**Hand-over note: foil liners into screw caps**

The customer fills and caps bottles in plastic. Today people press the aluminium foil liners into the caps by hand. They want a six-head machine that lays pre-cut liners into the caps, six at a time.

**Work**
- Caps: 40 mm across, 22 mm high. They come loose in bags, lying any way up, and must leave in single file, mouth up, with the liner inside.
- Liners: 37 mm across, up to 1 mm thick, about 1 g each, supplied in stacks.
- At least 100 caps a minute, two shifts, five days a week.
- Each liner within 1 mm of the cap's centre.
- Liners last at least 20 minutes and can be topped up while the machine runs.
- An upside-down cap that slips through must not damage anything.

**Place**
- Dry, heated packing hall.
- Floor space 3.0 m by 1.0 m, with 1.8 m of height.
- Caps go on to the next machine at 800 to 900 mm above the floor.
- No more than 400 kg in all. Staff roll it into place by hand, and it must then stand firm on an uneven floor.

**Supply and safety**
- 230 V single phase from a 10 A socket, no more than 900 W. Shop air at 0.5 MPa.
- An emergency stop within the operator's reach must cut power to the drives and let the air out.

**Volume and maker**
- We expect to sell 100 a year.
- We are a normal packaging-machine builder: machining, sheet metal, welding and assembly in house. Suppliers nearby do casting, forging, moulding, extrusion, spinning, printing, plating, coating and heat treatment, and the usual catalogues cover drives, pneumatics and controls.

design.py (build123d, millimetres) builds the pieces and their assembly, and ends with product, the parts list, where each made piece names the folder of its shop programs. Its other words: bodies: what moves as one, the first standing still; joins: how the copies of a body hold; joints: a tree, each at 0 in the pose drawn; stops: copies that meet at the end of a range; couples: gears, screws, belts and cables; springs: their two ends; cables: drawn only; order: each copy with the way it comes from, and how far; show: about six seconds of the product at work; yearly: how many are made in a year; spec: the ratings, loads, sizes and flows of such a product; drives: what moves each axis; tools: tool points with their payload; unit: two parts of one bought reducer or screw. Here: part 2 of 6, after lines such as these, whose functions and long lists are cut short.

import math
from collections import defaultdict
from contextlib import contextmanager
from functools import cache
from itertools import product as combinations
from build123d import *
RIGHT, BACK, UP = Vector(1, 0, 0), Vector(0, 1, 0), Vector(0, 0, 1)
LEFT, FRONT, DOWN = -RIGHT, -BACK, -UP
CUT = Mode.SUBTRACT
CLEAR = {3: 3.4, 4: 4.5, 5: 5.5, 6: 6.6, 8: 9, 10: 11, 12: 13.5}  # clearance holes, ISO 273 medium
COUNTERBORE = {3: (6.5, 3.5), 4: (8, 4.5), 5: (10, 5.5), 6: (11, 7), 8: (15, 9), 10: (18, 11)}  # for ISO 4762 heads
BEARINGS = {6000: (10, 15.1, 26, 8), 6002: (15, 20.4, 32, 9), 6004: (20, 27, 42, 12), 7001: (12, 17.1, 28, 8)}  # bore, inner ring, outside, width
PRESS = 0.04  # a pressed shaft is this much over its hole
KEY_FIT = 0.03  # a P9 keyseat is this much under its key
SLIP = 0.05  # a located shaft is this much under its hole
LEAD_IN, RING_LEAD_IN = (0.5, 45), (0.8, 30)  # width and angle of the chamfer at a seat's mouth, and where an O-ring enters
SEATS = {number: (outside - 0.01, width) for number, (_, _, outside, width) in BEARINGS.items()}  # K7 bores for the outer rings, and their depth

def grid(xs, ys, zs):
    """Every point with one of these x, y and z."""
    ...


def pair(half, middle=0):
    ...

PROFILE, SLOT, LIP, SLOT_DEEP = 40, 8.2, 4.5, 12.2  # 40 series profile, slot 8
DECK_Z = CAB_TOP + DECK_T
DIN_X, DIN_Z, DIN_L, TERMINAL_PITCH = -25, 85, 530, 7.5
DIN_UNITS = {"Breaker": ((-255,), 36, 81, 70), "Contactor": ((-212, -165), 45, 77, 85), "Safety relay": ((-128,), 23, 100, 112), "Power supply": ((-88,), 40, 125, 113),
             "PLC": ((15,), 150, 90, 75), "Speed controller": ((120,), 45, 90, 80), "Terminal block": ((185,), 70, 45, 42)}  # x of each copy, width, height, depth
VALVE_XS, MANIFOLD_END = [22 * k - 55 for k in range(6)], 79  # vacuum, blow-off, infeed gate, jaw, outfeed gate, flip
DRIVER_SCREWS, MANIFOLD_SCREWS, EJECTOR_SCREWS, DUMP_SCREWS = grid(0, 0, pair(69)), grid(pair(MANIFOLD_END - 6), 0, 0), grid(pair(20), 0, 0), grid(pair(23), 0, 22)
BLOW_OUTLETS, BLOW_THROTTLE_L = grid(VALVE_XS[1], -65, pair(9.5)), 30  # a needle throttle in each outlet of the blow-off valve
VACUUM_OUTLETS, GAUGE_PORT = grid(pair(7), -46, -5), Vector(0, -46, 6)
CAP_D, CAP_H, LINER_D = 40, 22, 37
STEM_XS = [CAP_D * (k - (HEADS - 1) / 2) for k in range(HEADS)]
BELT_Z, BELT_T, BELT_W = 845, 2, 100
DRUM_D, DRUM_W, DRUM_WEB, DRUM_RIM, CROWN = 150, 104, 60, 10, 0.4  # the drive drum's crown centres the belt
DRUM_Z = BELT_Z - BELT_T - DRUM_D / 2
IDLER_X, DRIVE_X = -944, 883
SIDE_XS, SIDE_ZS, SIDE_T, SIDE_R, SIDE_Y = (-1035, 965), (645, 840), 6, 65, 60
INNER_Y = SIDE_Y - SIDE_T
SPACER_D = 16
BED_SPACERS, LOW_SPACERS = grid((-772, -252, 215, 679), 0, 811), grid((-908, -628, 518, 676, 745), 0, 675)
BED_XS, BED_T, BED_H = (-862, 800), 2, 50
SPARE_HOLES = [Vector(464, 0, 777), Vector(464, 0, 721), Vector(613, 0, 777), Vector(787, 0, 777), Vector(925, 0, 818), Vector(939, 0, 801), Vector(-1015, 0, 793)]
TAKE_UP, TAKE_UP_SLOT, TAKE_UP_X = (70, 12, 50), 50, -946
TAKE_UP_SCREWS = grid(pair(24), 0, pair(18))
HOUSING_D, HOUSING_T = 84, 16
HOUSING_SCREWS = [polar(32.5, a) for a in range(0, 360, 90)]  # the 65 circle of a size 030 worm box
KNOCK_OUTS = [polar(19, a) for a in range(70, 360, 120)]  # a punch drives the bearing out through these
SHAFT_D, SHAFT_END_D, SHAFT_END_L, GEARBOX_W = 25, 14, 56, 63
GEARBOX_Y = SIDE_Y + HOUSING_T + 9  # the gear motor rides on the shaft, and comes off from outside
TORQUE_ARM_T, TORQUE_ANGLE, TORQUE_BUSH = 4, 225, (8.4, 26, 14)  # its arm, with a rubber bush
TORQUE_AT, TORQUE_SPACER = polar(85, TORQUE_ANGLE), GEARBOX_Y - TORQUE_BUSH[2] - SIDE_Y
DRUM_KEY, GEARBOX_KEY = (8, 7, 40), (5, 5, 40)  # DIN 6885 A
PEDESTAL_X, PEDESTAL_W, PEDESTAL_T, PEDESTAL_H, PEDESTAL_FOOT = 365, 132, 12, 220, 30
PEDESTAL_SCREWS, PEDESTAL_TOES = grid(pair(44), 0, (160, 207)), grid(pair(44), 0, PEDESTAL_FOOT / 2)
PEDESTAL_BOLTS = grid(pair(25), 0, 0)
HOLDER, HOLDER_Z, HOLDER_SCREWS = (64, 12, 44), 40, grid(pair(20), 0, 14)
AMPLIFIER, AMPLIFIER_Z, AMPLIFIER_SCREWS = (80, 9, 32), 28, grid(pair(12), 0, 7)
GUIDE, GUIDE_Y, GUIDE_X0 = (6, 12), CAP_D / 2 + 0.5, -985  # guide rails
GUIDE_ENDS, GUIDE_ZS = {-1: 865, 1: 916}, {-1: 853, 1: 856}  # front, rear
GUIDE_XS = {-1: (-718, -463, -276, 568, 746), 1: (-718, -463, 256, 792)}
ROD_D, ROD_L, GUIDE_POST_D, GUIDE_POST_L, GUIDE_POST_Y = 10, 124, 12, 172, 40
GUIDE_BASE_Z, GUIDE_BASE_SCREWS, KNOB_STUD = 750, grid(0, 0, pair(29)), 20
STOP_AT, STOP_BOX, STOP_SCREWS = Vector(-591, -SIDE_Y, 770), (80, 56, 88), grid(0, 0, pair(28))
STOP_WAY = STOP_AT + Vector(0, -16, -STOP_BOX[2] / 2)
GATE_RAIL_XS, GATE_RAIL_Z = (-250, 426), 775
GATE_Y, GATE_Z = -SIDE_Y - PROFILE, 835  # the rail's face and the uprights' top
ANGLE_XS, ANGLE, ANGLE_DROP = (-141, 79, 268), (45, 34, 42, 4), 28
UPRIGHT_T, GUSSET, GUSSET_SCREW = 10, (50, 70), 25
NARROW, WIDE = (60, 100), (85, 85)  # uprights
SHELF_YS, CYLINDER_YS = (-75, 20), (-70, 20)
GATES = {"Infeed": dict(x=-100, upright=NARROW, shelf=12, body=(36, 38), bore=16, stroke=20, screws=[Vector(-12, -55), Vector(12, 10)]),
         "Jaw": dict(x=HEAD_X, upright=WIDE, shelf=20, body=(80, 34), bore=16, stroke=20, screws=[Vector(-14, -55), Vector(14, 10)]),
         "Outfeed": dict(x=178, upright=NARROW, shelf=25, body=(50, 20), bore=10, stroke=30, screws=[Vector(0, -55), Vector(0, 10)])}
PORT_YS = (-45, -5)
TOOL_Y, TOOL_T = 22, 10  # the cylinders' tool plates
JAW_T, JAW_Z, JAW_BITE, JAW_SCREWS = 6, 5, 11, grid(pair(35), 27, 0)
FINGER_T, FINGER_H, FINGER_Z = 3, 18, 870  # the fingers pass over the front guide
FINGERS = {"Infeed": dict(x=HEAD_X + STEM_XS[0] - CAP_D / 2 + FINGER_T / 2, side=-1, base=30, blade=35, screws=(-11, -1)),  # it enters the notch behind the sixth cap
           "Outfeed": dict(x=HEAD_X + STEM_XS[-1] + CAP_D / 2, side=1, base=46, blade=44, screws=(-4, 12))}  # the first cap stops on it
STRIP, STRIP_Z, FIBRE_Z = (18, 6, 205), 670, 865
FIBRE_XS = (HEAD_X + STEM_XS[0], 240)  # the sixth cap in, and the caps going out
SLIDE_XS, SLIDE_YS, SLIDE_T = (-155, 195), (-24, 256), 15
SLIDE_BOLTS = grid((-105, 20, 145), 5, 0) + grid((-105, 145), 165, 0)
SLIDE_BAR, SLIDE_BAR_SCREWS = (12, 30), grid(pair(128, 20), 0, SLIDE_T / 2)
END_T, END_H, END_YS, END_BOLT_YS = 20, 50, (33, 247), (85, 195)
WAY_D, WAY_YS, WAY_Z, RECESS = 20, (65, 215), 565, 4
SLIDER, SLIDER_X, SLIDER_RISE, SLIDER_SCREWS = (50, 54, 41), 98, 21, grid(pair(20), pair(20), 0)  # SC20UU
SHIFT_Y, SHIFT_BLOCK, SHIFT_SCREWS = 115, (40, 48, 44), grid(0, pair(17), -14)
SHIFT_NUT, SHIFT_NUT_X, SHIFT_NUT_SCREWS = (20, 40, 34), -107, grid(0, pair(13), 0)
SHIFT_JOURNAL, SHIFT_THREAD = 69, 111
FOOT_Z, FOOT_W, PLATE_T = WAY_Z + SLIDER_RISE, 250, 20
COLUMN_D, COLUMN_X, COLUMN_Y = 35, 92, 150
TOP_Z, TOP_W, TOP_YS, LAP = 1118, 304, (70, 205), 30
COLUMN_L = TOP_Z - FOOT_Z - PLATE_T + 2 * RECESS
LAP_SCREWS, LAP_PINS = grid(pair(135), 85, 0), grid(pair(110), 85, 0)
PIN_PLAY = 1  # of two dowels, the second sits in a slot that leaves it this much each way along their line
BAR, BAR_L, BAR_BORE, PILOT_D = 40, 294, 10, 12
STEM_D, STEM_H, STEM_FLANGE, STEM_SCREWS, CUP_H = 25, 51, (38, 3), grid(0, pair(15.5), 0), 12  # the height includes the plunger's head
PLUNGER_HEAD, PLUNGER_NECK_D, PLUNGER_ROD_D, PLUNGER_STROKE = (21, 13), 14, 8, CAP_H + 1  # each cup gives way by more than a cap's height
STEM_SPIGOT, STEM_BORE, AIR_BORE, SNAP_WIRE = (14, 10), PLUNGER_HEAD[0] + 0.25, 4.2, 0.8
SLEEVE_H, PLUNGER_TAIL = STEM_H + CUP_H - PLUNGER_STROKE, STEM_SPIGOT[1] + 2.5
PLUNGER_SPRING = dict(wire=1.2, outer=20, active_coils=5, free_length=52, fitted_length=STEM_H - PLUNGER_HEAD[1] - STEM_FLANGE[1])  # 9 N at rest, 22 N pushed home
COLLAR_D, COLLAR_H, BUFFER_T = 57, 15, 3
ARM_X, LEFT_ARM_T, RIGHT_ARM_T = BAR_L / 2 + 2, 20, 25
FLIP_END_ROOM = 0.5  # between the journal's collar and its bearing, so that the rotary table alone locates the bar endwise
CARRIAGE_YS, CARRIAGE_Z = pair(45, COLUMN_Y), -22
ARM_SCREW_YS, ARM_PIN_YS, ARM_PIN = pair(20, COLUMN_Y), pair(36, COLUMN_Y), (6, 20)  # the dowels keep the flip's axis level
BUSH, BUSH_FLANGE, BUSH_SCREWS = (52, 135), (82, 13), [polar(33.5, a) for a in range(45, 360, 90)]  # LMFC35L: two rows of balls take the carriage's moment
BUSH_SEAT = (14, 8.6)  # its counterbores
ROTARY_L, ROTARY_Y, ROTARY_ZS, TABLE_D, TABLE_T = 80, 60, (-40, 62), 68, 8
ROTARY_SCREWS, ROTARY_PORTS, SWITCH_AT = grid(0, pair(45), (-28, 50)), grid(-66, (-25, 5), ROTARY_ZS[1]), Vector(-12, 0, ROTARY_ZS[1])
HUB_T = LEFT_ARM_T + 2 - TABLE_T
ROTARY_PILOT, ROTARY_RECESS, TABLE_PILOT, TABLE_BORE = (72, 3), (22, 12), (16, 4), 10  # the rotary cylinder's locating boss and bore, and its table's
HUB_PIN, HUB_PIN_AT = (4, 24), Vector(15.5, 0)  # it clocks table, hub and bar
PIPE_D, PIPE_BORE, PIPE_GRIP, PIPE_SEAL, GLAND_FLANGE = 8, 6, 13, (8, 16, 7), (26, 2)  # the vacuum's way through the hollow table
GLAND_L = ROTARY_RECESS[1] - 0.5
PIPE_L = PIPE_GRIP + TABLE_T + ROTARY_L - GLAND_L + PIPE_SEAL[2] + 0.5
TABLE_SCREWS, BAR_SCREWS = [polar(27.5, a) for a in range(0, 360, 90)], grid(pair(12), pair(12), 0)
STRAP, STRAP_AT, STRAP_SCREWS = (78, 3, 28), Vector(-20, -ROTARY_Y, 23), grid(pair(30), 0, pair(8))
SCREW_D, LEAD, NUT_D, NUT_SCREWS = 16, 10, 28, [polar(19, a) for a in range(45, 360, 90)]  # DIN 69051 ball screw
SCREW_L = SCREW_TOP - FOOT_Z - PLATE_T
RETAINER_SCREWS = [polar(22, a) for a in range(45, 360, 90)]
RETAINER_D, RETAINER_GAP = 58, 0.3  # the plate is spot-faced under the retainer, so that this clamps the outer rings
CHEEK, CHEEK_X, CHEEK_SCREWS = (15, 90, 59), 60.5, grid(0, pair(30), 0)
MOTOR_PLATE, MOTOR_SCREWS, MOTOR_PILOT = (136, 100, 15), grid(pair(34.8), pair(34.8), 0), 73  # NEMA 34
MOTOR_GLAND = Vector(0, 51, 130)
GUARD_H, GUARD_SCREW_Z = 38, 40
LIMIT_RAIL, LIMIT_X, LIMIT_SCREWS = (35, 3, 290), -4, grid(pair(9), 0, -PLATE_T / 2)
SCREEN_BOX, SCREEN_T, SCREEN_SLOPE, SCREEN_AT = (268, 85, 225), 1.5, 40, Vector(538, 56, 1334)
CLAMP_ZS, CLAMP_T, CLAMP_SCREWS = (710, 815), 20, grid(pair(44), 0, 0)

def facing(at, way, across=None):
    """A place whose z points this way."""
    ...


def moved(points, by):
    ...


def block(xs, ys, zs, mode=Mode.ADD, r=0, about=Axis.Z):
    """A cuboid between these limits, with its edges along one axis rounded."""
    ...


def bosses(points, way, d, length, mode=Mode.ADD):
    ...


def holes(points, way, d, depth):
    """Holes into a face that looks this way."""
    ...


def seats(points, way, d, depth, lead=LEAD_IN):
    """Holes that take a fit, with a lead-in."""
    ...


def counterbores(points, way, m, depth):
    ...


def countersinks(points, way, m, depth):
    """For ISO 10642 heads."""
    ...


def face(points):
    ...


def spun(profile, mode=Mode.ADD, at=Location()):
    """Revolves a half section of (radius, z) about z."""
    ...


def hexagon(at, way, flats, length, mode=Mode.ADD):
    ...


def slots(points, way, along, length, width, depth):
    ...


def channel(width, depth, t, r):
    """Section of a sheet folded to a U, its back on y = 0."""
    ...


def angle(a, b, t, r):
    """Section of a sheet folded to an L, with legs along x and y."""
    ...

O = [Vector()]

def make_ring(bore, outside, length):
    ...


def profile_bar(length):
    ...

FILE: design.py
def make_din_rail():
    """Top-hat rail 35 x 7.5, EN 60715."""
    with BuildPart() as rail:
        half = [(0, 13.5), (-6.5, 13.5), (-6.5, 17.5), (-7.5, 17.5), (-7.5, 12.5), (-1, 12.5)]
        extrude(Plane.YZ * face(half + [(y, -z) for y, z in half[::-1]]), amount=DIN_L / 2, both=True)
        holes(grid(pair(DIN_L / 2 - 8), 0, 0), BACK, CLEAR[4], 1)
    return rail.part


def terminal_xs(width):
    count = int(width // TERMINAL_PITCH)
    return [TERMINAL_PITCH * (k - (count - 1) / 2) for k in range(count)]


@cache
def make_din_unit(name):
    """A housing that clips to the rail, with a row of terminals above and below its face."""
    _, width, height, depth = DIN_UNITS[name]
    with BuildPart() as unit:
        block(pair(width / 2), (-0.75 * depth, -2), pair(height / 2))
        block(pair(width / 2), (-depth, -0.75 * depth), pair(0.28 * height))
        block(pair(width / 2), (-7.5, 0), pair(16.9), CUT)
        block(pair(width / 2), (-7.5, -6.5), pair(17.5), CUT)
        for side in (-1, 1):  # the latches' arms
            block(pair(width / 2), (-24, -7.5), pair(0.5, side * 17), CUT)
            block(pair(width / 2), (-24, 0), pair(0.5, side * 19.5), CUT)
        holes(grid(terminal_xs(width), -0.75 * depth, pair(0.39 * height)), FRONT, 5, 3)
    return unit.part


def make_stepper_driver():
    with BuildPart() as driver:
        block(pair(27), (-3, 0), pair(75))
        block((-27, 10), (-97, -3), pair(62))
        for z in range(-60, 61, 12):
            block((10, 27), (-97, -3), pair(1, z))  # fins
        block((-20, -8), (-108, -97), pair(55))  # plug-in terminals
        holes(DRIVER_SCREWS, BACK, CLEAR[4], 3)
    return driver.part


def make_valve_manifold():
    with BuildPart() as manifold:
        block(pair(MANIFOLD_END), (-22, 0), pair(28))
        for x in VALVE_XS:
            block(pair(9, x), (-49, -22), (-35, 42))
            bosses(grid(x, -49, pair(9.5)), FRONT, 12, 16)
            holes(grid(x, -65, pair(9.5)), FRONT, 6, 10)
        bosses([(MANIFOLD_END, -11, 0)], RIGHT, 15, 18)
        holes([(MANIFOLD_END + 18, -11, 0)], RIGHT, 8, 12)
        bosses(grid(-MANIFOLD_END, -11, pair(14)), LEFT, 12, 20)  # silencers
        holes(MANIFOLD_SCREWS, BACK, CLEAR[4], 22)
        holes(moved(MANIFOLD_SCREWS, FRONT * 22), FRONT, COUNTERBORE[4][0], 2)
    return manifold.part


@cache
def make_valve_coil():
    with BuildPart() as coil:
        block(pair(9), (-49, -24), (42, 68), r=2)
        block(pair(8), (-70, -49), (46, 64), r=2, about=Axis.Y)
    return coil.part


def make_dump_valve():
    with BuildPart() as valve:
        block(pair(17), (-22, 0), pair(33), r=2)
        block(pair(29), (-3, 0), (14, 30), r=3, about=Axis.Y)
        block(pair(14), (-22, 0), (33, 62), r=3)  # coil and plug
        block(pair(10), (-45, -22), (38, 58), r=2, about=Axis.Y)
        for way in (LEFT, RIGHT):
            bosses([way * 17 + FRONT * 11], way, 15, 18)
            holes([way * 35 + FRONT * 11], way, 8, 12)
        bosses([(0, -11, -33)], DOWN, 16, 30)  # silencer
        holes(DUMP_SCREWS, BACK, CLEAR[4], 3)
    return valve.part


def make_port_plug():
    with BuildPart() as plug:
        spun([(0, -10), (3, -10), (3, 4), (4, 4), (4, 14), (0, 14)])
    return plug.part


@cache
def make_blow_throttle():
    with BuildPart() as throttle:
        spun(stepped([(6, -10, 4), (11, 4, BLOW_THROTTLE_L)]))
        bosses([UP * 13], RIGHT, 9, 13)
        hexagon((13, 0, 13), RIGHT, 8, 2)  # lock nut
        bosses([(15, 0, 13)], RIGHT, 6, 7)  # the needle's knob
        holes([UP * BLOW_THROTTLE_L], UP, 6, 10)
        holes([UP * BLOW_THROTTLE_L], UP, 3, BLOW_THROTTLE_L + 10)
    return throttle.part


def make_ejector():
    with BuildPart() as ejector:
        block(pair(28), (-16, 0), pair(16), r=2, about=Axis.Y)
        bosses([(-28, -8, 0)], LEFT, 14, 32)  # silencer
        bosses([(28, -8, 0)], RIGHT, 12, 16)
        holes([(44, -8, 0)], RIGHT, 6, 10)
        block(pair(15), (-46, -16), pair(12), r=3, about=Axis.Y)  # vacuum filter
        holes(VACUUM_OUTLETS, FRONT, 6, 8)
        holes([GAUGE_PORT], FRONT, 4, 8)
        holes(EJECTOR_SCREWS, BACK, CLEAR[4], 16)
    return ejector.part


# ---------------------------------------------------------------- conveyor
def upright_ring(points, x):
    """A hole circle, stood up round a drum's axis."""
    return [Vector(x + p.X, 0, DRUM_Z + p.Y) for p in points]


HOUSING_HOLES, TORQUE_HOLES = upright_ring(HOUSING_SCREWS, DRIVE_X), upright_ring([TORQUE_AT], DRIVE_X)
PEDESTAL_HOLES = [p + Vector(x, 0, DECK_Z) for x in pair(PEDESTAL_X) for p in PEDESTAL_SCREWS]
TAKE_UP_HOLES = moved(TAKE_UP_SCREWS, (TAKE_UP_X, 0, DRUM_Z))
ANGLE_HOLES = grid(ANGLE_XS, 0, GATE_RAIL_Z - PROFILE / 2 - ANGLE_DROP)
CLAMP_HOLES = [p + Vector(SCREEN_AT.X, 0, z) for z in CLAMP_ZS for p in CLAMP_SCREWS]


def guide_base_holes(side):
    return [p + Vector(x, 0, GUIDE_BASE_Z) for x in GUIDE_XS[side] for p in GUIDE_BASE_SCREWS]


def side_plate(side, tapped):
    """Its origin lies at the drums' height; tapped gives further holes by their size."""
    with BuildPart() as plate:
        with BuildSketch(Plane.XZ) as outline:
            with Locations((SIDE_XS[0], SIDE_ZS[0] - DRUM_Z)):
                Rectangle(SIDE_XS[1] - SIDE_XS[0], SIDE_ZS[1] - SIDE_ZS[0], align=Align.MIN)
            fillet(outline.vertices().group_by(Axis.Y)[-1], SIDE_R)
            fillet(outline.vertices().group_by(Axis.Y)[0], 2)
        extrude(amount=-SIDE_T)
        slots([(TAKE_UP_X, 0, 0)], FRONT, RIGHT, TAKE_UP_SLOT + 1, 21, SIDE_T)
        holes([(DRIVE_X, 0, 0)], FRONT, 34, SIDE_T)
        for d, points in [(CLEAR[6], BED_SPACERS + LOW_SPACERS), (6, PEDESTAL_HOLES + HOUSING_HOLES + guide_base_holes(side)), (5, TAKE_UP_HOLES), *tapped.items()]:
            holes(moved(points, DOWN * DRUM_Z), FRONT, d, SIDE_T)
    return plate.part


def make_front_plate():
    return side_plate(-1, {6: ANGLE_HOLES + SPARE_HOLES, 4: moved(STOP_SCREWS, STOP_AT + BACK * SIDE_Y)})


def make_rear_plate():
    return side_plate(1, {6: CLAMP_HOLES + [Vector(FIBRE_XS[0], 0, GATE_RAIL_Z)], 8: TORQUE_HOLES})


def tapped_bar(d, length, m, depth, ends=(0, 1)):
    with BuildPart() as bar:
        bosses(O, UP, d, length)
        for end in ends:
            holes([UP * length * end], UP if end else DOWN, m, depth)
    return bar.part


@cache
def make_spacer():
    return tapped_bar(SPACER_D, 2 * INNER_Y, 6, 18)


def make_bed():
    top = BELT_Z - BELT_T
    with BuildPart() as bed:
        extrude(facing((BED_XS[0], 0, 0), RIGHT, FRONT) * channel(2 * INNER_Y - 1.2, BED_H, BED_T, BED_T), amount=BED_XS[1] - BED_XS[0])
        holes(moved(BED_SPACERS, (0, -INNER_Y, -top)), FRONT, SPACER_D + 0.2, 2 * INNER_Y)
    return bed.part


def make_belt():
    with BuildPart() as belt:
        with BuildSketch(Plane.XZ):
            SlotCenterToCenter(DRIVE_X - IDLER_X, DRUM_D + 2 * BELT_T)
            SlotCenterToCenter(DRIVE_X - IDLER_X, DRUM_D, mode=CUT)
        extrude(amount=BELT_W / 2, both=True)
    return belt.part


def drum(bore, crown=0):
    """bore: the half section from the drum's middle to the web's face."""
    r = DRUM_D / 2
    half = bore + [(r - DRUM_RIM, DRUM_WEB / 2), (r - DRUM_RIM, DRUM_W / 2), (r - crown - 1, DRUM_W / 2), (r - crown, DRUM_W / 2 - 1)] + [(r, DRUM_W / 4)] * bool(crown)
    spun(half + [(u, -v) for u, v in half[::-1]])


def make_drive_drum():
    with BuildPart() as wheel:
        drum([(SHAFT_D / 2, DRUM_WEB / 2 - 1), (SHAFT_D / 2 + 1, DRUM_WEB / 2)], CROWN)
        block((0, SHAFT_D / 2 + 3.3), pair(DRUM_KEY[0] / 2), pair(DRUM_WEB / 2), CUT)
    return wheel.part


def make_idler_drum():
    outside, width = SEATS[6004]
    with BuildPart() as wheel:
        drum([(18, DRUM_WEB / 2 - width), (outside / 2, DRUM_WEB / 2 - width), (outside / 2, DRUM_WEB / 2 - 0.5), (outside / 2 + 0.5, DRUM_WEB / 2)])
    return wheel.part


def stepped(steps, lead=0.5):
    """Half section of a shaft from (diameter, z0, z1), with a lead-in on each step."""
    out = [(0, steps[0][1])]
    for k, (d, z0, z1) in enumerate(steps):
        before, after = steps[k - 1][0] if k else 0, steps[k + 1][0] if k + 1 < len(steps) else 0
        out += [(d / 2 - lead, z0), (d / 2, z0 + lead)] if d - before > 2.5 * lead else [(d / 2, z0 + (d > before))]
        out += [(d / 2, z1 - lead), (d / 2 - lead, z1)] if d - after > 2.5 * lead else [(d / 2, z1 - (d > after))]
    return out + [(0, steps[-1][2])]


KEY_SEATS = [(DRUM_KEY, SHAFT_D / 2 - 4, 0), (GEARBOX_KEY, SHAFT_END_D / 2 - 3, GEARBOX_Y + SHAFT_END_L / 2)]  # key, its floor, its middle


def make_drive_shaft():
    web = DRUM_WEB / 2
    with BuildPart() as shaft:
        spun(stepped([(20, -SIDE_Y - 14, -SIDE_Y), (SHAFT_D - 1, -SIDE_Y, -web), (SHAFT_D + PRESS, -web, web), (30, web, web + 18), (SHAFT_D, web + 18, SIDE_Y),
                      (20, SIDE_Y, SIDE_Y + HOUSING_T), (18, SIDE_Y + HOUSING_T, GEARBOX_Y), (SHAFT_END_D - 0.02, GEARBOX_Y, GEARBOX_Y + SHAFT_END_L)]))
        holes([UP * (GEARBOX_Y + SHAFT_END_L)], UP, 5, 14)
        for (width, _, length), floor, z in KEY_SEATS:
            slots([(floor + 5, 0, z)], RIGHT, UP, length, width - KEY_FIT, 5)
    return shaft.part


def make_shaft_washer():
    return make_ring(CLEAR[5], 22, 3)


def make_idler_shaft():
    shoulder, end = DRUM_WEB / 2 - BEARINGS[6004][3], SIDE_Y + TAKE_UP[1] - 1
    with BuildPart() as shaft:
        spun(stepped([(19.9, -end, -DRUM_WEB / 2), (20, -DRUM_WEB / 2, -shoulder), (SHAFT_D, -shoulder, shoulder), (20, shoulder, DRUM_WEB / 2), (19.9, DRUM_WEB / 2, end)]))
    return shaft.part


def make_idler_sleeve():
    return make_ring(20, 26, INNER_Y - DRUM_WEB / 2)


@cache
def make_bearing_housing():
    outside, width = SEATS[6004]
    r = HOUSING_D / 2
    with BuildPart() as housing:
        spun([(outside / 2 + 0.5, 0), (r, 0), (r, HOUSING_T - 1), (r - 1, HOUSING_T), (15, HOUSING_T), (15, width), (outside / 2, width), (outside / 2, 0.5)])
        counterbores(moved(HOUSING_SCREWS, UP * HOUSING_T), UP, 6, HOUSING_T)
        holes(moved(KNOCK_OUTS, UP * HOUSING_T), UP, CLEAR[3], HOUSING_T - width)
    return housing.part


@cache
def make_take_up_block():
    w, t, h = TAKE_UP
    with BuildPart() as take_up:
        block(pair(w / 2), (-t, 0), pair(h / 2), r=2, about=Axis.Y)
        slots(O, BACK, RIGHT, TAKE_UP_SLOT, 20, t)
        counterbores(moved(TAKE_UP_SCREWS, FRONT * t), FRONT, 5, t)
        holes([(w / 2, -t / 2, 0)], RIGHT, 6, w / 2)
    return take_up.part


WORM_X, GEARBOX_AXIS = 30, GEARBOX_W / 2
BELT_MOTOR_BOX = Vector(WORM_X, GEARBOX_AXIS + 68, -90)


def make_gear_motor():
    """Its face lies on y = 0, and the motor hangs below the worm."""
    with BuildPart() as unit:
        bosses(O, BACK, 75, 4)
        block((-40, 57), (4, GEARBOX_W - 3.5), pair(40), r=8, about=Axis.Y)
        block(pair(45, WORM_X), pair(45, GEARBOX_AXIS), (-54, -44), r=8)
        bosses([(WORM_X, GEARBOX_AXIS, -40)], DOWN, 52, 4)
        spun([(0, -54), (41, -54), (41, -130), (43, -130), (43, -160), (38, -167), (0, -167)], at=Pos(WORM_X, GEARBOX_AXIS))
        block(pair(25, WORM_X), (GEARBOX_AXIS + 30, BELT_MOTOR_BOX.Y), pair(25, BELT_MOTOR_BOX.Z), r=4, about=Axis.Y)  # terminal box
        holes(O, FRONT, 25.1, GEARBOX_W)
        holes([Vector(p.X, 0, p.Y) for p in HOUSING_SCREWS], FRONT, 6, 12)
    return unit.part


def make_torque_arm():
    """It lies against the gearbox's face, which is on y = 0."""
    bore, bush, width = TORQUE_BUSH
    eye = Vector(TORQUE_AT.X, 0, TORQUE_AT.Y)
    with BuildPart() as arm:
        with BuildSketch(Plane.XZ):
            Circle(40)
            with Locations(TORQUE_AT / 2):
                SlotCenterToCenter(TORQUE_AT.length, bush + 6, rotation=TORQUE_ANGLE)
        extrude(amount=TORQUE_ARM_T)
        bosses([eye], FRONT, bush, width)  # the rubber bush and its sleeve
        holes([eye], BACK, bore, width)
        holes(O, BACK, 50, TORQUE_ARM_T)
        holes([Vector(p.X, 0, p.Y) for p in HOUSING_SCREWS], BACK, CLEAR[6], TORQUE_ARM_T)
    return arm.part


def make_torque_spacer():
    return make_ring(TORQUE_BUSH[0], 16, TORQUE_SPACER)


def make_gear_hollow_shaft():
    with BuildPart() as shaft:
        add(make_ring(SHAFT_END_D, 25, GEARBOX_W))
        block((0, SHAFT_END_D / 2 + 2.3), pair(GEARBOX_KEY[0] / 2), (0, GEARBOX_W), CUT)
    return shaft.part


@cache
def make_pedestal_plate():
    with BuildPart() as plate:
        block(pair(PEDESTAL_W / 2), (-PEDESTAL_T, 0), (0, PEDESTAL_H), r=2, about=Axis.Y)
        counterbores(moved(PEDESTAL_SCREWS + PEDESTAL_TOES, FRONT * PEDESTAL_T), FRONT, 6, PEDESTAL_T)
        holes(moved(HOLDER_SCREWS, UP * HOLDER_Z), BACK, 4, PEDESTAL_T)
        holes(moved(AMPLIFIER_SCREWS, UP * (HOLDER_Z + AMPLIFIER_Z)), BACK, 3, PEDESTAL_T)
    return plate.part


@cache
def make_pedestal_foot():
    with BuildPart() as foot:
        block(pair(PEDESTAL_W / 2), pair(SIDE_Y), (0, PEDESTAL_FOOT))
        counterbores(moved(PEDESTAL_BOLTS, UP * PEDESTAL_FOOT), UP, 8, PEDESTAL_FOOT)
        for way in (FRONT, BACK):
            holes(moved(PEDESTAL_TOES, way * SIDE_Y), way, 6, 18)
    return foot.part


@cache
def make_amplifier_holder():
    w, t, h = HOLDER
    with BuildPart() as holder:
        block(pair(w / 2), (-t, 0), (0, h))
        block(pair(w / 2), (-AMPLIFIER[1], 0), (AMPLIFIER_Z, h), CUT)
        counterbores(moved(HOLDER_SCREWS, FRONT * t), FRONT, 4, t)
    return holder.part


@cache
def make_fibre_amplifier():
    w, t, h = AMPLIFIER
    with BuildPart() as amplifier:
        block(pair(w / 2), (-t, 0), (0, h), r=3, about=Axis.Y)
        for way in (LEFT, RIGHT):
            bosses([way * w / 2 + Vector(0, -t / 2, 10)], way, 7, 8)
        counterbores(moved(AMPLIFIER_SCREWS, FRONT * t), FRONT, 3, t)
    return amplifier.part


def guide_rail(side):
    with BuildPart() as rail:
        block((0, GUIDE_ENDS[side] - GUIDE_X0), pair(GUIDE[0] / 2), pair(GUIDE[1] / 2))
    return rail.part


def make_front_guide():
    return guide_rail(-1)


def make_rear_guide():
    return guide_rail(1)


@cache
def make_guide_rod():
    return tapped_bar(ROD_D, ROD_L, 0, 0, ())


@cache
def make_guide_post():
    return tapped_bar(GUIDE_POST_D, GUIDE_POST_L, 0, 0, ())


GUIDE_BOSS, GUIDE_HEAD_ZS, GUIDE_SOCKET = 55, (-34, 16), -14  # the knobs' studs reach their rods before the hubs seat


@cache
def make_guide_base():
    with BuildPart() as base:
        block(pair(22), (-7, 0), pair(40), r=18, about=Axis.Y)
        spun([(0, 7), (21, 7), (17, 20), (17, GUIDE_BOSS), (0, GUIDE_BOSS)], at=facing((0, 0, 0), FRONT))
        holes([(0, -GUIDE_POST_Y, 20)], UP, GUIDE_POST_D + 0.1, 40)
        holes([(0, -GUIDE_BOSS, 0)], FRONT, 8, GUIDE_BOSS - GUIDE_POST_Y)
        holes(GUIDE_BASE_SCREWS, BACK, CLEAR[6], 7)
    return base.part


@cache
def make_guide_head():
    low, high = GUIDE_HEAD_ZS
    with BuildPart() as head:
        block(pair(18), pair(16), (low, 10), r=9)
        spun([(0, 10), (16, 10), (13, high), (0, high)])
        holes([(0, 20, 0)], BACK, ROD_D + 0.1, 40)
        holes([(0, 0, high)], UP, 8, high)
        holes([(0, 0, low)], DOWN, GUIDE_POST_D - 0.2, GUIDE_SOCKET - low)
    return head.part


@cache
def make_star_knob():
    with BuildPart() as knob:
        with BuildSketch(Plane.XY.offset(22)) as star:
            Circle(26)
            with PolarLocations(36, 5):
                Circle(17, mode=CUT)
            fillet(star.vertices(), 3)
        extrude(amount=13)
        fillet(knob.edges().group_by(Axis.Z)[-1], 2.5)
        spun([(0, -KNOB_STUD), (3.4, -KNOB_STUD), (4, 0.6 - KNOB_STUD), (4, -6), (12, -6), (12, 16), (17, 22), (0, 22)])
    return knob.part


def make_stop_base():
    w, d, h = STOP_BOX
    with BuildPart() as base:
        block(pair(w / 2), (-d / 2, 0), pair(h / 2), r=7, about=Axis.Y)
        block(pair(w / 2 - 3), (-d / 2, -4), pair(h / 2 - 3), CUT, r=4, about=Axis.Y)
        holes(STOP_SCREWS, BACK, CLEAR[4], 4)
        holes([STOP_WAY - STOP_AT], DOWN, 16, 3)
    return base.part


def make_stop_lid():
    w, d, h = STOP_BOX
    with BuildPart() as lid:
        block(pair(w / 2), (-d, -d / 2), pair(h / 2), r=7, about=Axis.Y)
        block(pair(w / 2 - 3), (3 - d, -d / 2), pair(h / 2 - 3), CUT, r=4, about=Axis.Y)
        holes(grid(pair(w / 2 - 9), -d, pair(h / 2 - 9)), FRONT, 7, 2)
        holes([(0, -d, 0)], FRONT, 22, 3)
    return lid.part


def make_stop_button():
    with BuildPart() as button:
        spun([(0, -36), (15, -36), (15, -3), (11, -3), (11, 0), (15, 0), (15, 12), (20, 14), (20, 24), (16, 29), (0, 31)], at=facing((0, -STOP_BOX[1], 0), FRONT))
    return button.part


# ---------------------------------------------------------------- gates: y = 0 is the face of their rail
def make_gate_rail():
    return profile_bar(GATE_RAIL_XS[1] - GATE_RAIL_XS[0])


@cache
def make_rail_angle():
    w, out, down, t = ANGLE
    with BuildPart() as bracket:
        extrude(facing((0, 0, 0), RIGHT, FRONT) * angle(out, down, t, t), amount=w / 2, both=True)
        holes([(0, 0, -ANGLE_DROP)], BACK, CLEAR[6], t)
        holes([(0, -PROFILE / 2, 0)], UP, CLEAR[6], t)
    return bracket.part


def upright_xs(size):
    return pair(size[0] / 2 - 10)


@cache
def gate_upright(size):
    w, h = size
    with BuildPart() as upright:
        block(pair(w / 2), (-UPRIGHT_T, 0), (-h, 0))
        slots(grid(upright_xs(size), 0, -h / 2 - 5), BACK, UP, h - 30, CLEAR[6], UPRIGHT_T)
        countersinks([(0, 0, -GUSSET_SCREW - 5)], BACK, 5, UPRIGHT_T)
        holes(grid(upright_xs(size), -UPRIGHT_T / 2, 0), UP, 5, 15)
    return upright.part


def make_narrow_upright():
    return gate_upright(NARROW)


def make_wide_upright():
    return gate_upright(WIDE)


@cache
def make_gusset():
    out, down = GUSSET
    with BuildPart() as gusset:
        extrude(Plane.YZ * face([(0, 0), (-out, 0), (-out, -14), (-12, -down), (0, -down)]), amount=UPRIGHT_T / 2, both=True)
        holes([(0, -GUSSET_SCREW, 0)], UP, 5, 15)
        holes([(0, 0, -GUSSET_SCREW - 5)], BACK, 5, 15)
    return gusset.part


def shelf_screws(gate):
    return grid(upright_xs(gate["upright"]), -UPRIGHT_T / 2, 0) + [Vector(0, -UPRIGHT_T - GUSSET_SCREW)]


def gate_shelf(gate):
    t = gate["shelf"]
    with BuildPart() as shelf:
        block(pair(gate["upright"][0] / 2), SHELF_YS, (0, t), r=2)
        holes(shelf_screws(gate), DOWN, CLEAR[5], t)
        holes(moved(shelf_screws(gate), UP * t), UP, COUNTERBORE[5][0], t - 6)
        holes(gate["screws"], DOWN, 4, t)
    return shelf.part


def make_infeed_shelf():
    return gate_shelf(GATES["Infeed"])


def make_jaw_shelf():
    return gate_shelf(GATES["Jaw"])


def make_outfeed_shelf():
    return gate_shelf(GATES["Outfeed"])


PISTON_Y, PISTON_L = -40, 10
KEEPER_D, KEEPER_RISE = 5, 13  # the rod that keeps the infeed piston from turning
RODS = {"Infeed": ((0,), 8, ()), "Jaw": ((0,), 8, pair(27)), "Outfeed": (pair(12), 6, ())}  # pistons, their rods' diameter, guide rods
REED_SIDES = {"Infeed": -1, "Jaw": 1, "Outfeed": 1}
PORTS = {"Infeed": (grid(-18, PORT_YS, 19), LEFT), "Jaw": (grid(-16, PORT_YS, 34), UP), "Outfeed": (grid(25, PORT_YS, 10), RIGHT)}


def finger_rise(name):
    return FINGER_Z - GATE_Z - GATES[name]["shelf"]


def finger_screws(name):
    return grid(FINGERS[name]["screws"], 0, finger_rise(name))


def make_cylinder(name):
    gate, (pistons, rod_d, guides) = GATES[name], RODS[name]
    (w, h), (rear, nose) = gate["body"], CYLINDER_YS
    with BuildPart() as body:
        block(pair(w / 2), CYLINDER_YS, (0, h), r=2, about=Axis.Y)
        for x in pair(w / 2 - 4):
            block(pair(1.5, x), CYLINDER_YS, (h - 2.5, h), CUT)  # switch grooves
        for y in (PISTON_Y - 14, PISTON_Y + gate["stroke"] - 4):
            block(pair(1.5, REED_SIDES[name] * (w / 2 - 4)), (y, y + 18), (h - 2.5, h - 0.3))  # a reed switch at each end of the stroke
        bosses(grid(pistons, PISTON_Y, h / 2), BACK, gate["bore"] + 0.1, PISTON_L + gate["stroke"], CUT)
        holes(grid(pistons, nose, h / 2), BACK, rod_d + 0.1, nose - PISTON_Y)
        holes(grid(pistons, rear, h / 2), FRONT, gate["bore"] + 3, 3)
        if guides:
            holes(grid(guides, nose, h / 2), BACK, 10.1, nose - rear)
            holes(grid(pair(16), rear, pair(11, h / 2)) + grid(pair(35), rear, 6), FRONT, 5, 8)  # spare fixing holes and ports
        if name == "Infeed":
            holes([(0, nose, h / 2 + KEEPER_RISE)], BACK, KEEPER_D + 0.1, 50)
        holes(gate["screws"], DOWN, CLEAR[4], h)
        holes(moved(gate["screws"], UP * h), UP, COUNTERBORE[4][0], h - 15)
        holes(*PORTS[name], 5, 5)
    return body.part


def make_piston(name):
    gate, (pistons, rod_d, guides) = GATES[name], RODS[name]
    w, h = gate["body"]
    with BuildPart() as rod:
        bosses(grid(pistons, PISTON_Y, h / 2), BACK, gate["bore"], PISTON_L)
        bosses(grid(pistons, PISTON_Y, h / 2), BACK, rod_d, TOOL_Y - PISTON_Y)
        if name == "Infeed":
            bosses([(0, TOOL_Y, h / 2 + KEEPER_RISE)], FRONT, KEEPER_D, 45)
        if name == "Jaw":
            bosses(grid(guides, TOOL_Y, h / 2), FRONT, 10, 85)
            block(pair(w / 2), (TOOL_Y, TOOL_Y + TOOL_T), (JAW_Z + JAW_T, h - 2))
            holes(moved(JAW_SCREWS, UP * (JAW_Z + JAW_T)), DOWN, 4, 9)
        else:
            block(pair(w / 2), (TOOL_Y, TOOL_Y + TOOL_T), (1, h - 1))
            holes(moved(finger_screws(name), BACK * (TOOL_Y + TOOL_T)), BACK, 4, 8)
    return rod.part


def make_jaw():
    centre = -GATE_Y - GATES["Jaw"]["stroke"]  # the caps' centre line when the jaw is closed
    half, tip = STEM_XS[-1] + CAP_D / 4, centre - CAP_D / 2 + JAW_BITE
    with BuildPart() as jaw:
        with BuildSketch() as outline:
            Polygon((-45, TOOL_Y - 1), (45, TOOL_Y - 1), (half, tip - 24), (half, tip), (-half, tip), (-half, tip - 24), align=None)
            with Locations(*grid(STEM_XS, centre, 0)):
                Circle(CAP_D / 2 + 0.1, mode=CUT)
        extrude(amount=JAW_T)
        holes(JAW_SCREWS, DOWN, CLEAR[4], JAW_T)
    return jaw.part


def gate_finger(name):
    sizes = FINGERS[name]
    corner = Pos(sizes["x"] - GATES[name]["x"], 0, finger_rise(name)) * Rot(0, 90 - 90 * sizes["side"], 0)
    with BuildPart() as finger:
        extrude(corner * angle(sizes["base"], sizes["blade"], FINGER_T, FINGER_T), amount=FINGER_H / 2, both=True)
        holes(finger_screws(name), FRONT, CLEAR[4], FINGER_T)
    return finger.part


def make_infeed_finger():
    return gate_finger("Infeed")


def make_outfeed_finger():
    return gate_finger("Outfeed")


@cache
def make_sensor_strip():
    w, t, h = STRIP
    with BuildPart() as strip:
        block(pair(w / 2), (-t, 0), (0, h), r=3, about=Axis.Y)
        slots([(0, 0, 70)], BACK, UP, 120, CLEAR[6], t)
        holes([(0, 0, FIBRE_Z - STRIP_Z)], BACK, 6, t)
    return strip.part


@cache
def make_fibre_head():
    with BuildPart() as head:
        bosses(O, DOWN, 6, 20)
        hexagon((0, 0, 0), UP, 10, 4)
        bosses([(0, 0, 4)], UP, 5, 6)
    return head.part


# ---------------------------------------------------------------- head slide
END_XS = (SLIDE_XS[0] + END_T / 2, SLIDE_XS[1] - END_T / 2)
END_Z = DECK_Z + SLIDE_T
WAY_L = SLIDE_XS[1] - SLIDE_XS[0] - 2 * (END_T - RECESS)


def make_slide_base():
    with BuildPart() as base:
        block(SLIDE_XS, SLIDE_YS, (0, SLIDE_T), r=2)
        holes(SLIDE_BOLTS, DOWN, CLEAR[8], SLIDE_T)
        holes(grid(END_XS, END_BOLT_YS, 0), DOWN, 8, SLIDE_T)
        holes(moved(SLIDE_BAR_SCREWS, BACK * SLIDE_YS[0]), FRONT, 6, 18)
    return base.part


def make_slide_bar():
    t, h = SLIDE_BAR
    with BuildPart() as bar:
        block(SLIDE_XS, (-t, 0), (0, h))
        counterbores(moved(SLIDE_BAR_SCREWS, FRONT * t), FRONT, 6, t)
    return bar.part


def slide_end(inward):
    """inward: the way that the rods leave it."""
    z = WAY_Z - END_Z
    block(pair(END_T / 2), END_YS, (0, END_H))
    seats(moved(grid(0, WAY_YS, z), inward * END_T / 2), inward, WAY_D, RECESS)
    counterbores(moved(grid(0, WAY_YS, z), -inward * END_T / 2), -inward, 8, END_T)
    counterbores(grid(0, END_BOLT_YS, END_H), UP, 8, END_H)


def make_left_slide_end():
    at = Vector(-END_T / 2, SHIFT_Y, WAY_Z - END_Z)
    with BuildPart() as end:
        slide_end(RIGHT)
        holes([at], LEFT, 24, END_T)
        holes(moved(SHIFT_SCREWS, at), LEFT, 5, END_T)
    return end.part


def make_right_slide_end():
    with BuildPart() as end:
        slide_end(LEFT)
    return end.part


def guide_shaft(d, length, m, depth):
    """Its faced ends stand it square, and their chamfers pass the bushes' wipers."""
    with BuildPart() as shaft:
        add(tapped_bar(d, length, m, depth))
        chamfer([e for e in shaft.edges().filter_by(GeomType.CIRCLE) if e.radius > m], 1)
    return shaft.part


@cache
def make_slide_rod():
    return guide_shaft(WAY_D, WAY_L, 8, 22)

@cache
def make_slider():
    l, w, h = SLIDER
    with BuildPart() as housing:
        block(pair(l / 2), pair(w / 2), (SLIDER_RISE - 25, SLIDER_RISE))
        block(pair(l / 2), pair(19), (SLIDER_RISE - h, 0), r=4, about=Axis.X)
        holes([(l / 2, 0, 0)], RIGHT, WAY_D + 0.04, l)
        holes(moved(SLIDER_SCREWS, UP * SLIDER_RISE), UP, 6, 14)
    return housing.part


def make_shift_block():
    l, w, h = SHIFT_BLOCK
    with BuildPart() as housing:
        block((-l, 0), pair(w / 2), (20 - h, 20), r=2, about=Axis.X)
        holes(O, RIGHT, 16, l)
        holes(SHIFT_SCREWS, RIGHT, CLEAR[5], l)
    return housing.part


@cache
def make_flanged_bush():
    with BuildPart() as bush:
        spun([(6, -12), (7.7, -12), (8.02, -11.5), (8.02, 0), (11, 0), (11, 2), (6, 2)])
    return bush.part


def make_shift_screw():
    with BuildPart() as screw:
        spun(stepped([(12 - SLIP, -SHIFT_JOURNAL, 0), (20, 0, 6)])[:-1] + [(6.5, 6), (6.5, 10), (8, 10), (8, SHIFT_THREAD - 1.5), (6.5, SHIFT_THREAD), (0, SHIFT_THREAD)])
    return screw.part


def make_shift_nut():
    l, w, h = SHIFT_NUT
    with BuildPart() as nut:
        block(pair(l / 2), pair(w / 2), (SLIDER_RISE - h, SLIDER_RISE))
        holes([(l / 2, 0, 0)], RIGHT, 16, l)
        holes(moved(SHIFT_NUT_SCREWS, UP * SLIDER_RISE), UP, 5, 15)
    return nut.part


def make_handwheel():
    with BuildPart() as wheel:
        spun([(6, 0), (12, 0), (12, 14), (30, 16), (33, 12), (38, 12), (40, 15), (40, 23), (38, 26), (33, 26), (30, 22), (6, 25)])
        spun([(0, 24), (4, 24), (4, 30), (7, 32), (8, 62), (5, 66), (0, 66)], at=Pos(0, 34))
        holes([(0, -12, 6)], FRONT, 5, 8)
    return wheel.part


# ---------------------------------------------------------------- lift: x = 0 is the middle of the head
COLUMNS, SCREW_AXIS = grid(pair(COLUMN_X), COLUMN_Y, 0), Vector(0, COLUMN_Y)
SLIDERS = grid(pair(SLIDER_X), WAY_YS, 0)


def make_foot_plate():
    outside, width = SEATS[6000]
    with BuildPart() as plate:
        block(pair(FOOT_W / 2), END_YS, (0, PLATE_T), r=3)
        holes([at + p for at in SLIDERS for p in SLIDER_SCREWS], DOWN, CLEAR[6], PLATE_T)
        holes(moved(SHIFT_NUT_SCREWS, (SHIFT_NUT_X, SHIFT_Y)), DOWN, CLEAR[5], PLATE_T)
        counterbores(COLUMNS, DOWN, 10, PLATE_T)
        seats(moved(COLUMNS, UP * PLATE_T), UP, COLUMN_D, RECESS)
        seats([SCREW_AXIS + UP * PLATE_T], UP, outside, width + 1)  # this bearing finds its own height
        holes([SCREW_AXIS], DOWN, 20, PLATE_T)
    return plate.part


@cache
def make_column():
    return guide_shaft(COLUMN_D, COLUMN_L, 10, 28)


def make_carriage_plate():
    with BuildPart() as plate:
        block(pair(ARM_X), CARRIAGE_YS, (0, PLATE_T))
        seats(moved(COLUMNS, UP * PLATE_T), UP, BUSH[0], PLATE_T)
        holes([at + p for at in COLUMNS for p in BUSH_SCREWS], DOWN, 8, PLATE_T)
        seats([SCREW_AXIS], DOWN, NUT_D, PLATE_T)
        holes(moved(NUT_SCREWS, SCREW_AXIS), DOWN, 5, PLATE_T)
        for way in (LEFT, RIGHT):
            holes(grid(way.X * ARM_X, ARM_SCREW_YS, PLATE_T / 2), way, 8, 22)
            seats(grid(way.X * ARM_X, ARM_PIN_YS, PLATE_T / 2), way, ARM_PIN[0], ARM_PIN[1] / 2)
    return plate.part


@cache
def make_ball_bush():
    (d, length), (flange, t), bore = BUSH, BUSH_FLANGE, COLUMN_D / 2 + 0.02
    with BuildPart() as bush:
        half = [(bore, length / 2), (d / 2 - 1, length / 2), (d / 2 - 0.01, length / 2 - 1), (d / 2 - 0.01, t / 2), (flange / 2, t / 2)]
        spun(half + [(u, -v) for u, v in half[::-1]])
        holes(moved(BUSH_SCREWS, UP * t / 2), UP, CLEAR[8], t)
        holes(moved(BUSH_SCREWS, UP * t / 2), UP, *BUSH_SEAT)
    return bush.part


def make_buffer_ring():
    return make_ring(COLUMN_D + 1, BUSH[0], BUFFER_T)


@cache
def make_stop_collar():
    with BuildPart() as collar:
        add(make_ring(COLUMN_D, COLLAR_D, COLLAR_H))
        block(pair(0.8), (0, COLLAR_D), (0, COLLAR_H), CUT)
        holes([(COLLAR_D / 2, 23, COLLAR_H / 2)], RIGHT, 10, 20)  # its clamp screw
    return collar.part


def make_ball_screw():
    with BuildPart() as screw:
        spun(stepped([(10, -SCREW_L - 11, -SCREW_L), (SCREW_D, -SCREW_L, 0), (12, 0, 36), (10, 36, 51)], 0.8))
    return screw.part


def make_ball_nut():
    with BuildPart() as nut:
        bosses(O, DOWN, 48, 10)
        block(pair(24), pair(20), (-10, 0), Mode.INTERSECT)
        bosses(O, UP, NUT_D - 0.02, 47)
        holes([(0, 0, 47)], UP, SCREW_D + 0.1, 57)
        holes(NUT_SCREWS, UP, CLEAR[5], 10)
    return nut.part


def make_screw_lock_nut():
    with BuildPart() as nut:
        bosses(O, UP, 16.5, 7)
        hexagon((0, 0, 7), UP, 19, 7)
        holes(O, DOWN, 12, 14)
    return nut.part


def make_coupling():
    with BuildPart() as coupling:
        spun([(5, 0), (17, 0), (17, 11), (15, 11), (15, 23), (17, 23), (17, 34), (7, 34), (7, 14), (5, 14)])
        for z in (5.5, 28.5):
            holes([(11, -17, z)], FRONT, 6, 10)  # its clamp screws
    return coupling.part


def make_top_plate():
    outside, width = SEATS[7001]
    with BuildPart() as plate:
        block(pair(TOP_W / 2), TOP_YS, (0, PLATE_T), r=3)
        block(pair(TOP_W / 2), (TOP_YS[0], TOP_YS[0] + LAP), (PLATE_T / 2, PLATE_T), CUT)
        seats(COLUMNS, DOWN, COLUMN_D, RECESS)
        counterbores(moved(COLUMNS, UP * PLATE_T), UP, 10, PLATE_T)
        holes([SCREW_AXIS + UP * PLATE_T], UP, RETAINER_D + 2, RETAINER_GAP)
        seats([SCREW_AXIS + UP * (PLATE_T - RETAINER_GAP)], UP, outside, 2 * width - RETAINER_GAP)
        holes([SCREW_AXIS], DOWN, 22, PLATE_T)
        holes(moved(RETAINER_SCREWS, SCREW_AXIS), DOWN, 4, PLATE_T)
        holes([p + Vector(x, COLUMN_Y) for x in pair(CHEEK_X) for p in CHEEK_SCREWS] + LAP_SCREWS, DOWN, 6, PLATE_T)
        seats(moved(LAP_PINS, UP * PLATE_T / 2), UP, 5, PLATE_T)
        holes(moved(LIMIT_SCREWS, (LIMIT_X, TOP_YS[1], PLATE_T)), BACK, 4, 14)
    return plate.part


def make_retainer():
    with BuildPart() as ring:
        add(make_ring(24, RETAINER_D, 4))
        holes(RETAINER_SCREWS, DOWN, CLEAR[4], 4)
    return ring.part


@cache
def make_motor_cheek():
    t, d, h = CHEEK
    with BuildPart() as cheek:
        block(pair(t / 2), pair(d / 2), (0, h))
        holes(CHEEK_SCREWS, DOWN, CLEAR[6], h)
        for way in (FRONT, BACK):
            holes([way * d / 2 + UP * GUARD_SCREW_Z], way, 4, 10)
    return cheek.part


def make_motor_plate():
    w, d, t = MOTOR_PLATE
    with BuildPart() as plate:
        block(pair(w / 2), pair(d / 2), (0, t), r=2)
        holes(O, DOWN, MOTOR_PILOT, t)
        holes(MOTOR_SCREWS, DOWN, 6, t)
        counterbores([p + Vector(x, 0, t) for x in pair(CHEEK_X) for p in CHEEK_SCREWS], UP, 6, t)
    return plate.part


@cache
def make_coupling_guard():
    with BuildPart() as guard:
        block(pair(MOTOR_PLATE[0] / 2), (-2, 0), pair(GUARD_H / 2), r=2, about=Axis.Y)
        holes(grid(pair(CHEEK_X), 0, 0), BACK, CLEAR[4], 2)
    return guard.part


def motor_length(z0, z1):
    """A length of the 86 mm frame, its corners cut away for the screws."""
    block(pair(43), pair(43), (z0, z1))
    for p in MOTOR_SCREWS:
        block(pair(15, p.X * 1.2), pair(15, p.Y * 1.2), (z0, z1), CUT, r=6)


def make_lift_motor():
    with BuildPart() as motor:
        motor_length(9, 118)
        block(pair(43), pair(43), (0, 9), r=5)
        bosses(O, DOWN, MOTOR_PILOT - SLIP, 2)
        holes(MOTOR_SCREWS, DOWN, CLEAR[6], 9)
        holes([(0, 0, -2)], DOWN, 14.2, 12)
        holes([(0, 0, 10)], DOWN, 46.6, 96)
    return motor.part


def make_lift_rotor():
    with BuildPart() as rotor:
        spun(stepped([(14, -37, 12), (46, 12, 104)]))
    return rotor.part


def make_lift_brake():
    with BuildPart() as housing:
        motor_length(118, 168)
        bosses([MOTOR_GLAND], FRONT, 18, 10)
    return housing.part


def make_limit_rail():
    w, t, h = LIMIT_RAIL
    with BuildPart() as rail:
        block(pair(w / 2), (0, t), (-h, 0), r=3, about=Axis.Y)
        slots([(0, 0, -h / 2 - 35)], FRONT, UP, h - 90, 12.5, t)
        holes(LIMIT_SCREWS, FRONT, CLEAR[4], t)
    return rail.part


@cache
def make_proximity_switch():
    with BuildPart() as switch:
        bosses([(0, 0, -11)], UP, 12, 42)
        hexagon((0, 0, 0), UP, 17, 4)
    return switch.part


# ---------------------------------------------------------------- flip: the origin lies on its axis
ARM_SCREWS, ARM_PINS = [grid(0, ys, CARRIAGE_Z + PLATE_T / 2) for ys in (ARM_SCREW_YS, ARM_PIN_YS)]
ARM_SLOT = (ARM_PIN[0] + 2 * PIN_PLAY, ARM_PIN[0], ARM_PIN[1] / 2 + 1)  # length, width and depth, for the rear dowel


def make_left_arm():
    (low, high), rear = ROTARY_ZS, CARRIAGE_YS[1]
    with BuildPart() as arm:
        extrude(Plane.YZ * face([(-ROTARY_Y, low), (70, low), (rear, -26), (rear, 22), (70, high), (-ROTARY_Y, high)]), amount=LEFT_ARM_T)
        seats(O, LEFT, ROTARY_PILOT[0], LEFT_ARM_T)
        seats([ARM_PINS[0] + RIGHT * LEFT_ARM_T], RIGHT, ARM_PIN[0], LEFT_ARM_T)
        slots([ARM_PINS[1] + RIGHT * LEFT_ARM_T], RIGHT, BACK, *ARM_SLOT)
        counterbores(moved(ROTARY_SCREWS, RIGHT * LEFT_ARM_T), RIGHT, 6, LEFT_ARM_T)
        counterbores(ARM_SCREWS, LEFT, 8, LEFT_ARM_T)
        holes([p + STRAP_AT for p in STRAP_SCREWS if p.X > 0], FRONT, 4, 12)
    return arm.part


SEAL = (15, 24, 7)


def make_right_arm():
    outside, width = SEATS[6002]
    with BuildPart() as arm:
        block((0, RIGHT_ARM_T), (-25, CARRIAGE_YS[1]), pair(24), r=2, about=Axis.X)
        seats(O, LEFT, outside, width)
        seats([RIGHT * width], LEFT, SEAL[1], SEAL[2] + 1)
        seats([ARM_PINS[0]], LEFT, ARM_PIN[0], RIGHT_ARM_T)
        slots([ARM_PINS[1]], LEFT, BACK, *ARM_SLOT)
        holes(O, LEFT, 5, RIGHT_ARM_T)
        counterbores(moved(ARM_SCREWS, RIGHT * RIGHT_ARM_T), RIGHT, 8, RIGHT_ARM_T)
    return arm.part


ROTARY_STRAP = [p + STRAP_AT for p in STRAP_SCREWS if p.X < 0]


def make_rotary_body():
    low, high = ROTARY_ZS
    with BuildPart() as body:
        block((-ROTARY_L, 0), pair(ROTARY_Y), ROTARY_ZS, r=2, about=Axis.Y)
        bosses(O, RIGHT, ROTARY_PILOT[0] - 0.03, ROTARY_PILOT[1])
        bosses(O, RIGHT, TABLE_D + 0.6, ROTARY_PILOT[1], CUT)
        holes(O, RIGHT, 30.1, ROTARY_L - ROTARY_RECESS[1])
        seats([LEFT * ROTARY_L], LEFT, *ROTARY_RECESS)
        holes(ROTARY_SCREWS, RIGHT, 6, 14)
        holes(ROTARY_PORTS + [SWITCH_AT], UP, 5, 6)
        holes(ROTARY_STRAP, FRONT, 4, 10)
        bosses(grid(-68, pair(45), low), DOWN, 11, 12)  # stop screws
        block((-72, -6), (-ROTARY_Y, 5 - ROTARY_Y), (38, 45), CUT)
    return body.part


def make_rotary_switches():
    with BuildPart() as switches:
        block((-72, -6), (-1 - ROTARY_Y, 5 - ROTARY_Y), (38, 45))
        block((-72, -61), (-1 - ROTARY_Y, -ROTARY_Y), (9, 38))
    return switches.part


def make_rotary_table():
    r, pilot, rear, top = TABLE_BORE / 2, TABLE_PILOT[0] / 2 - 0.02, ROTARY_RECESS[1] + 0.2 - ROTARY_L, TABLE_T + TABLE_PILOT[1]
    with BuildPart() as table:
        spun([(r, rear), (15, rear), (15, 0.3), (TABLE_D / 2, 0.3), (TABLE_D / 2, TABLE_T), (pilot, TABLE_T), (pilot, top - 0.5), (pilot - 0.5, top), (r, top)])
        holes(moved(TABLE_SCREWS, UP * TABLE_T), UP, 5, TABLE_T - 0.3)
        seats([HUB_PIN_AT + UP * TABLE_T], UP, HUB_PIN[0], 6)
    return table.part


def make_vacuum_pipe():
    with BuildPart() as pipe:
        spun(stepped([(PIPE_D, 0, PIPE_L)]))
        holes(O, DOWN, PIPE_BORE, PIPE_L)
    return pipe.part


def make_vacuum_gland():
    """It closes the rotary cylinder's rear bore, and holds the seal in which the pipe turns."""
    (flange, t), r, seat = GLAND_FLANGE, (ROTARY_RECESS[0] - SLIP) / 2, PIPE_SEAL[1] / 2
    with BuildPart() as gland:
        spun([(0, -GLAND_L), (r - 0.5, -GLAND_L), (r, 0.5 - GLAND_L), (r, 0), (flange / 2, 0), (flange / 2, t - 0.5), (flange / 2 - 0.5, t), (0, t)])
        seats([DOWN * GLAND_L], DOWN, 2 * seat, PIPE_SEAL[2] + 1)
        holes([UP * t], UP, 5, GLAND_L)
    return gland.part


def make_rotary_strap():
    w, t, h = STRAP
    with BuildPart() as strap:
        block(pair(w / 2), (-t, 0), pair(h / 2), r=2, about=Axis.Y)
        holes(STRAP_SCREWS, BACK, CLEAR[4], t)
    return strap.part


SENSING_PORT = Vector(-23, 0, 46)


def make_vacuum_switch():
    with BuildPart() as switch:
        bosses(O, DOWN, 5, 5)
        hexagon((0, 0, 0), UP, 12, 12)
        block(pair(15), pair(14), (12, 62), r=2, about=Axis.Y)
        bosses(grid((-8, 0, 8), -14, 26), FRONT, 5, 1.5)
        bosses([SENSING_PORT], RIGHT, 9, 8)  # its foot is only a stud; the vacuum comes by a 4 mm tube
        holes([SENSING_PORT], LEFT, 4, 7)
    return switch.part


def make_vacuum_display():
    with BuildPart() as display:
        block(pair(12), (-15, -14), (38, 58))
    return display.part


def sealed_spigot(d, z, way):
    """Half section of a spigot 10 long, with a groove for a 1.5 mm O-ring."""
    r = (d - SLIP) / 2
    return [(r, z), (r, z + 4 * way), (d / 2 - 1.2, z + 4 * way), (d / 2 - 1.2, z + 6 * way), (r, z + 6 * way), (r, z + 9.5 * way), (r - 0.5, z + 10 * way)]


def make_flip_hub():
    r = TABLE_D / 2
    with BuildPart() as hub:
        spun([(0, 0), (r - 0.5, 0), (r, 0.5), (r, HUB_T - 0.5), (r - 0.5, HUB_T), *sealed_spigot(PILOT_D, HUB_T, 1), (0, HUB_T + 10)])
        seats(O, DOWN, TABLE_PILOT[0], TABLE_PILOT[1] + 0.5)
        seats([UP * (TABLE_PILOT[1] + 0.5)], DOWN, PIPE_D + SLIP, PIPE_GRIP - TABLE_PILOT[1] - 0.5)
        holes(O, DOWN, PIPE_BORE, HUB_T + 10)
        seats([HUB_PIN_AT + UP * HUB_T], UP, HUB_PIN[0], HUB_T)
        counterbores(moved(TABLE_SCREWS, UP * HUB_T), UP, 5, HUB_T)
        counterbores(BAR_SCREWS, DOWN, 5, HUB_T)
    return hub.part


STEMS = grid(STEM_XS, 0, BAR / 2)


def make_flip_bar():
    with BuildPart() as bar:
        block(pair(BAR_L / 2), pair(BAR / 2), pair(BAR / 2), r=1, about=Axis.X)
        holes([(BAR_L / 2, 0, 0)], RIGHT, BAR_BORE, BAR_L)  # vacuum gallery
        for way in (LEFT, RIGHT):
            seats([way * BAR_L / 2], way, PILOT_D, 18, RING_LEAD_IN)
        seats([(-BAR_L / 2, HUB_PIN_AT.X, 0)], LEFT, HUB_PIN[0], 6)
        holes([Vector(-BAR_L / 2, p.X, p.Y) for p in BAR_SCREWS], LEFT, 5, 17)
        seats(STEMS, UP, STEM_SPIGOT[0], STEM_SPIGOT[1] + 1, RING_LEAD_IN)
        holes(STEMS, UP, PLUNGER_ROD_D + 3, PLUNGER_TAIL + PLUNGER_STROKE + 1)  # room for the plungers' tails, and for air round them
        holes([at + p for at in STEMS for p in STEM_SCREWS], UP, 3, 11)
    return bar.part


def make_flip_journal():
    collar = ARM_X - BAR_L / 2 - FLIP_END_ROOM
    with BuildPart() as journal:
        spun(stepped([(PILOT_D + PRESS, -15, 0), (20, 0, collar), (15, collar, 18.5)]))
        holes([(0, 0, -15)], DOWN, 6, 34)
    return journal.part


@cache
def make_stem():
    (flange, t), r, (spigot, length) = STEM_FLANGE, STEM_D / 2, STEM_SPIGOT
    with BuildPart() as stem:
        spun([(0, -length), *sealed_spigot(spigot, 0, -1)[::-1], (flange / 2, 0), (flange / 2, t), (r, t), (r, SLEEVE_H - 0.5), (r - 0.5, SLEEVE_H), (0, SLEEVE_H)])
        holes([UP * SLEEVE_H], UP, STEM_BORE, SLEEVE_H - t)
        holes([UP * t], UP, PLUNGER_ROD_D, t + length)  # the plunger's guide
        holes(STEM_SCREWS, DOWN, CLEAR[3], t)
    return stem.part


SNAP_Z = -STEM_SPIGOT[1] - SNAP_WIRE / 2


@cache
def make_plunger():
    """Its neck is the inner stop; a snap ring on its tail is the outer one."""
    (head, high), neck, rod = PLUNGER_HEAD, STEM_FLANGE[1] + PLUNGER_STROKE, PLUNGER_ROD_D - SLIP
    with BuildPart() as plunger:
        spun(stepped([(rod, -PLUNGER_TAIL, neck), (PLUNGER_NECK_D, neck, STEM_H - high), (head, STEM_H - high, STEM_H)]))
        add(Pos(0, 0, SNAP_Z - 0.45) * make_ring(PLUNGER_ROD_D - SNAP_WIRE, head, 0.9), mode=CUT)
        holes([UP * STEM_H], UP, AIR_BORE, STEM_H + PLUNGER_TAIL)
        holes([UP * STEM_H], UP, 5, 8)
    return plunger.part


def make_plunger_spring():
    sizes = PLUNGER_SPRING
    return make_ring(sizes["outer"] - 2 * sizes["wire"], sizes["outer"], sizes["fitted_length"])


@cache
def make_snap_ring():
    with BuildPart() as ring:
        Torus(PLUNGER_ROD_D / 2, SNAP_WIRE / 2)
        block((0, PLUNGER_ROD_D), pair(1), pair(1), CUT)
    return ring.part


@cache
def make_cup_fitting():
    with BuildPart() as fitting:
        hexagon((0, 0, 0), UP, 8, 3)
        bosses([(0, 0, 3)], UP, 4.5, 4)
        bosses(O, DOWN, 5, 4.5)
        holes([(0, 0, 7)], UP, 2.2, 12)
    return fitting.part


@cache
def make_cup():
    with BuildPart() as cup:
        spun([(2.25, 3), (4.25, 3), (4.25, 6.2), (7.7, 8.4), (10, CUP_H - 0.5), (10, CUP_H), (6.6, CUP_H - 2.2), (2.25, CUP_H - 2.2)])
    return cup.part
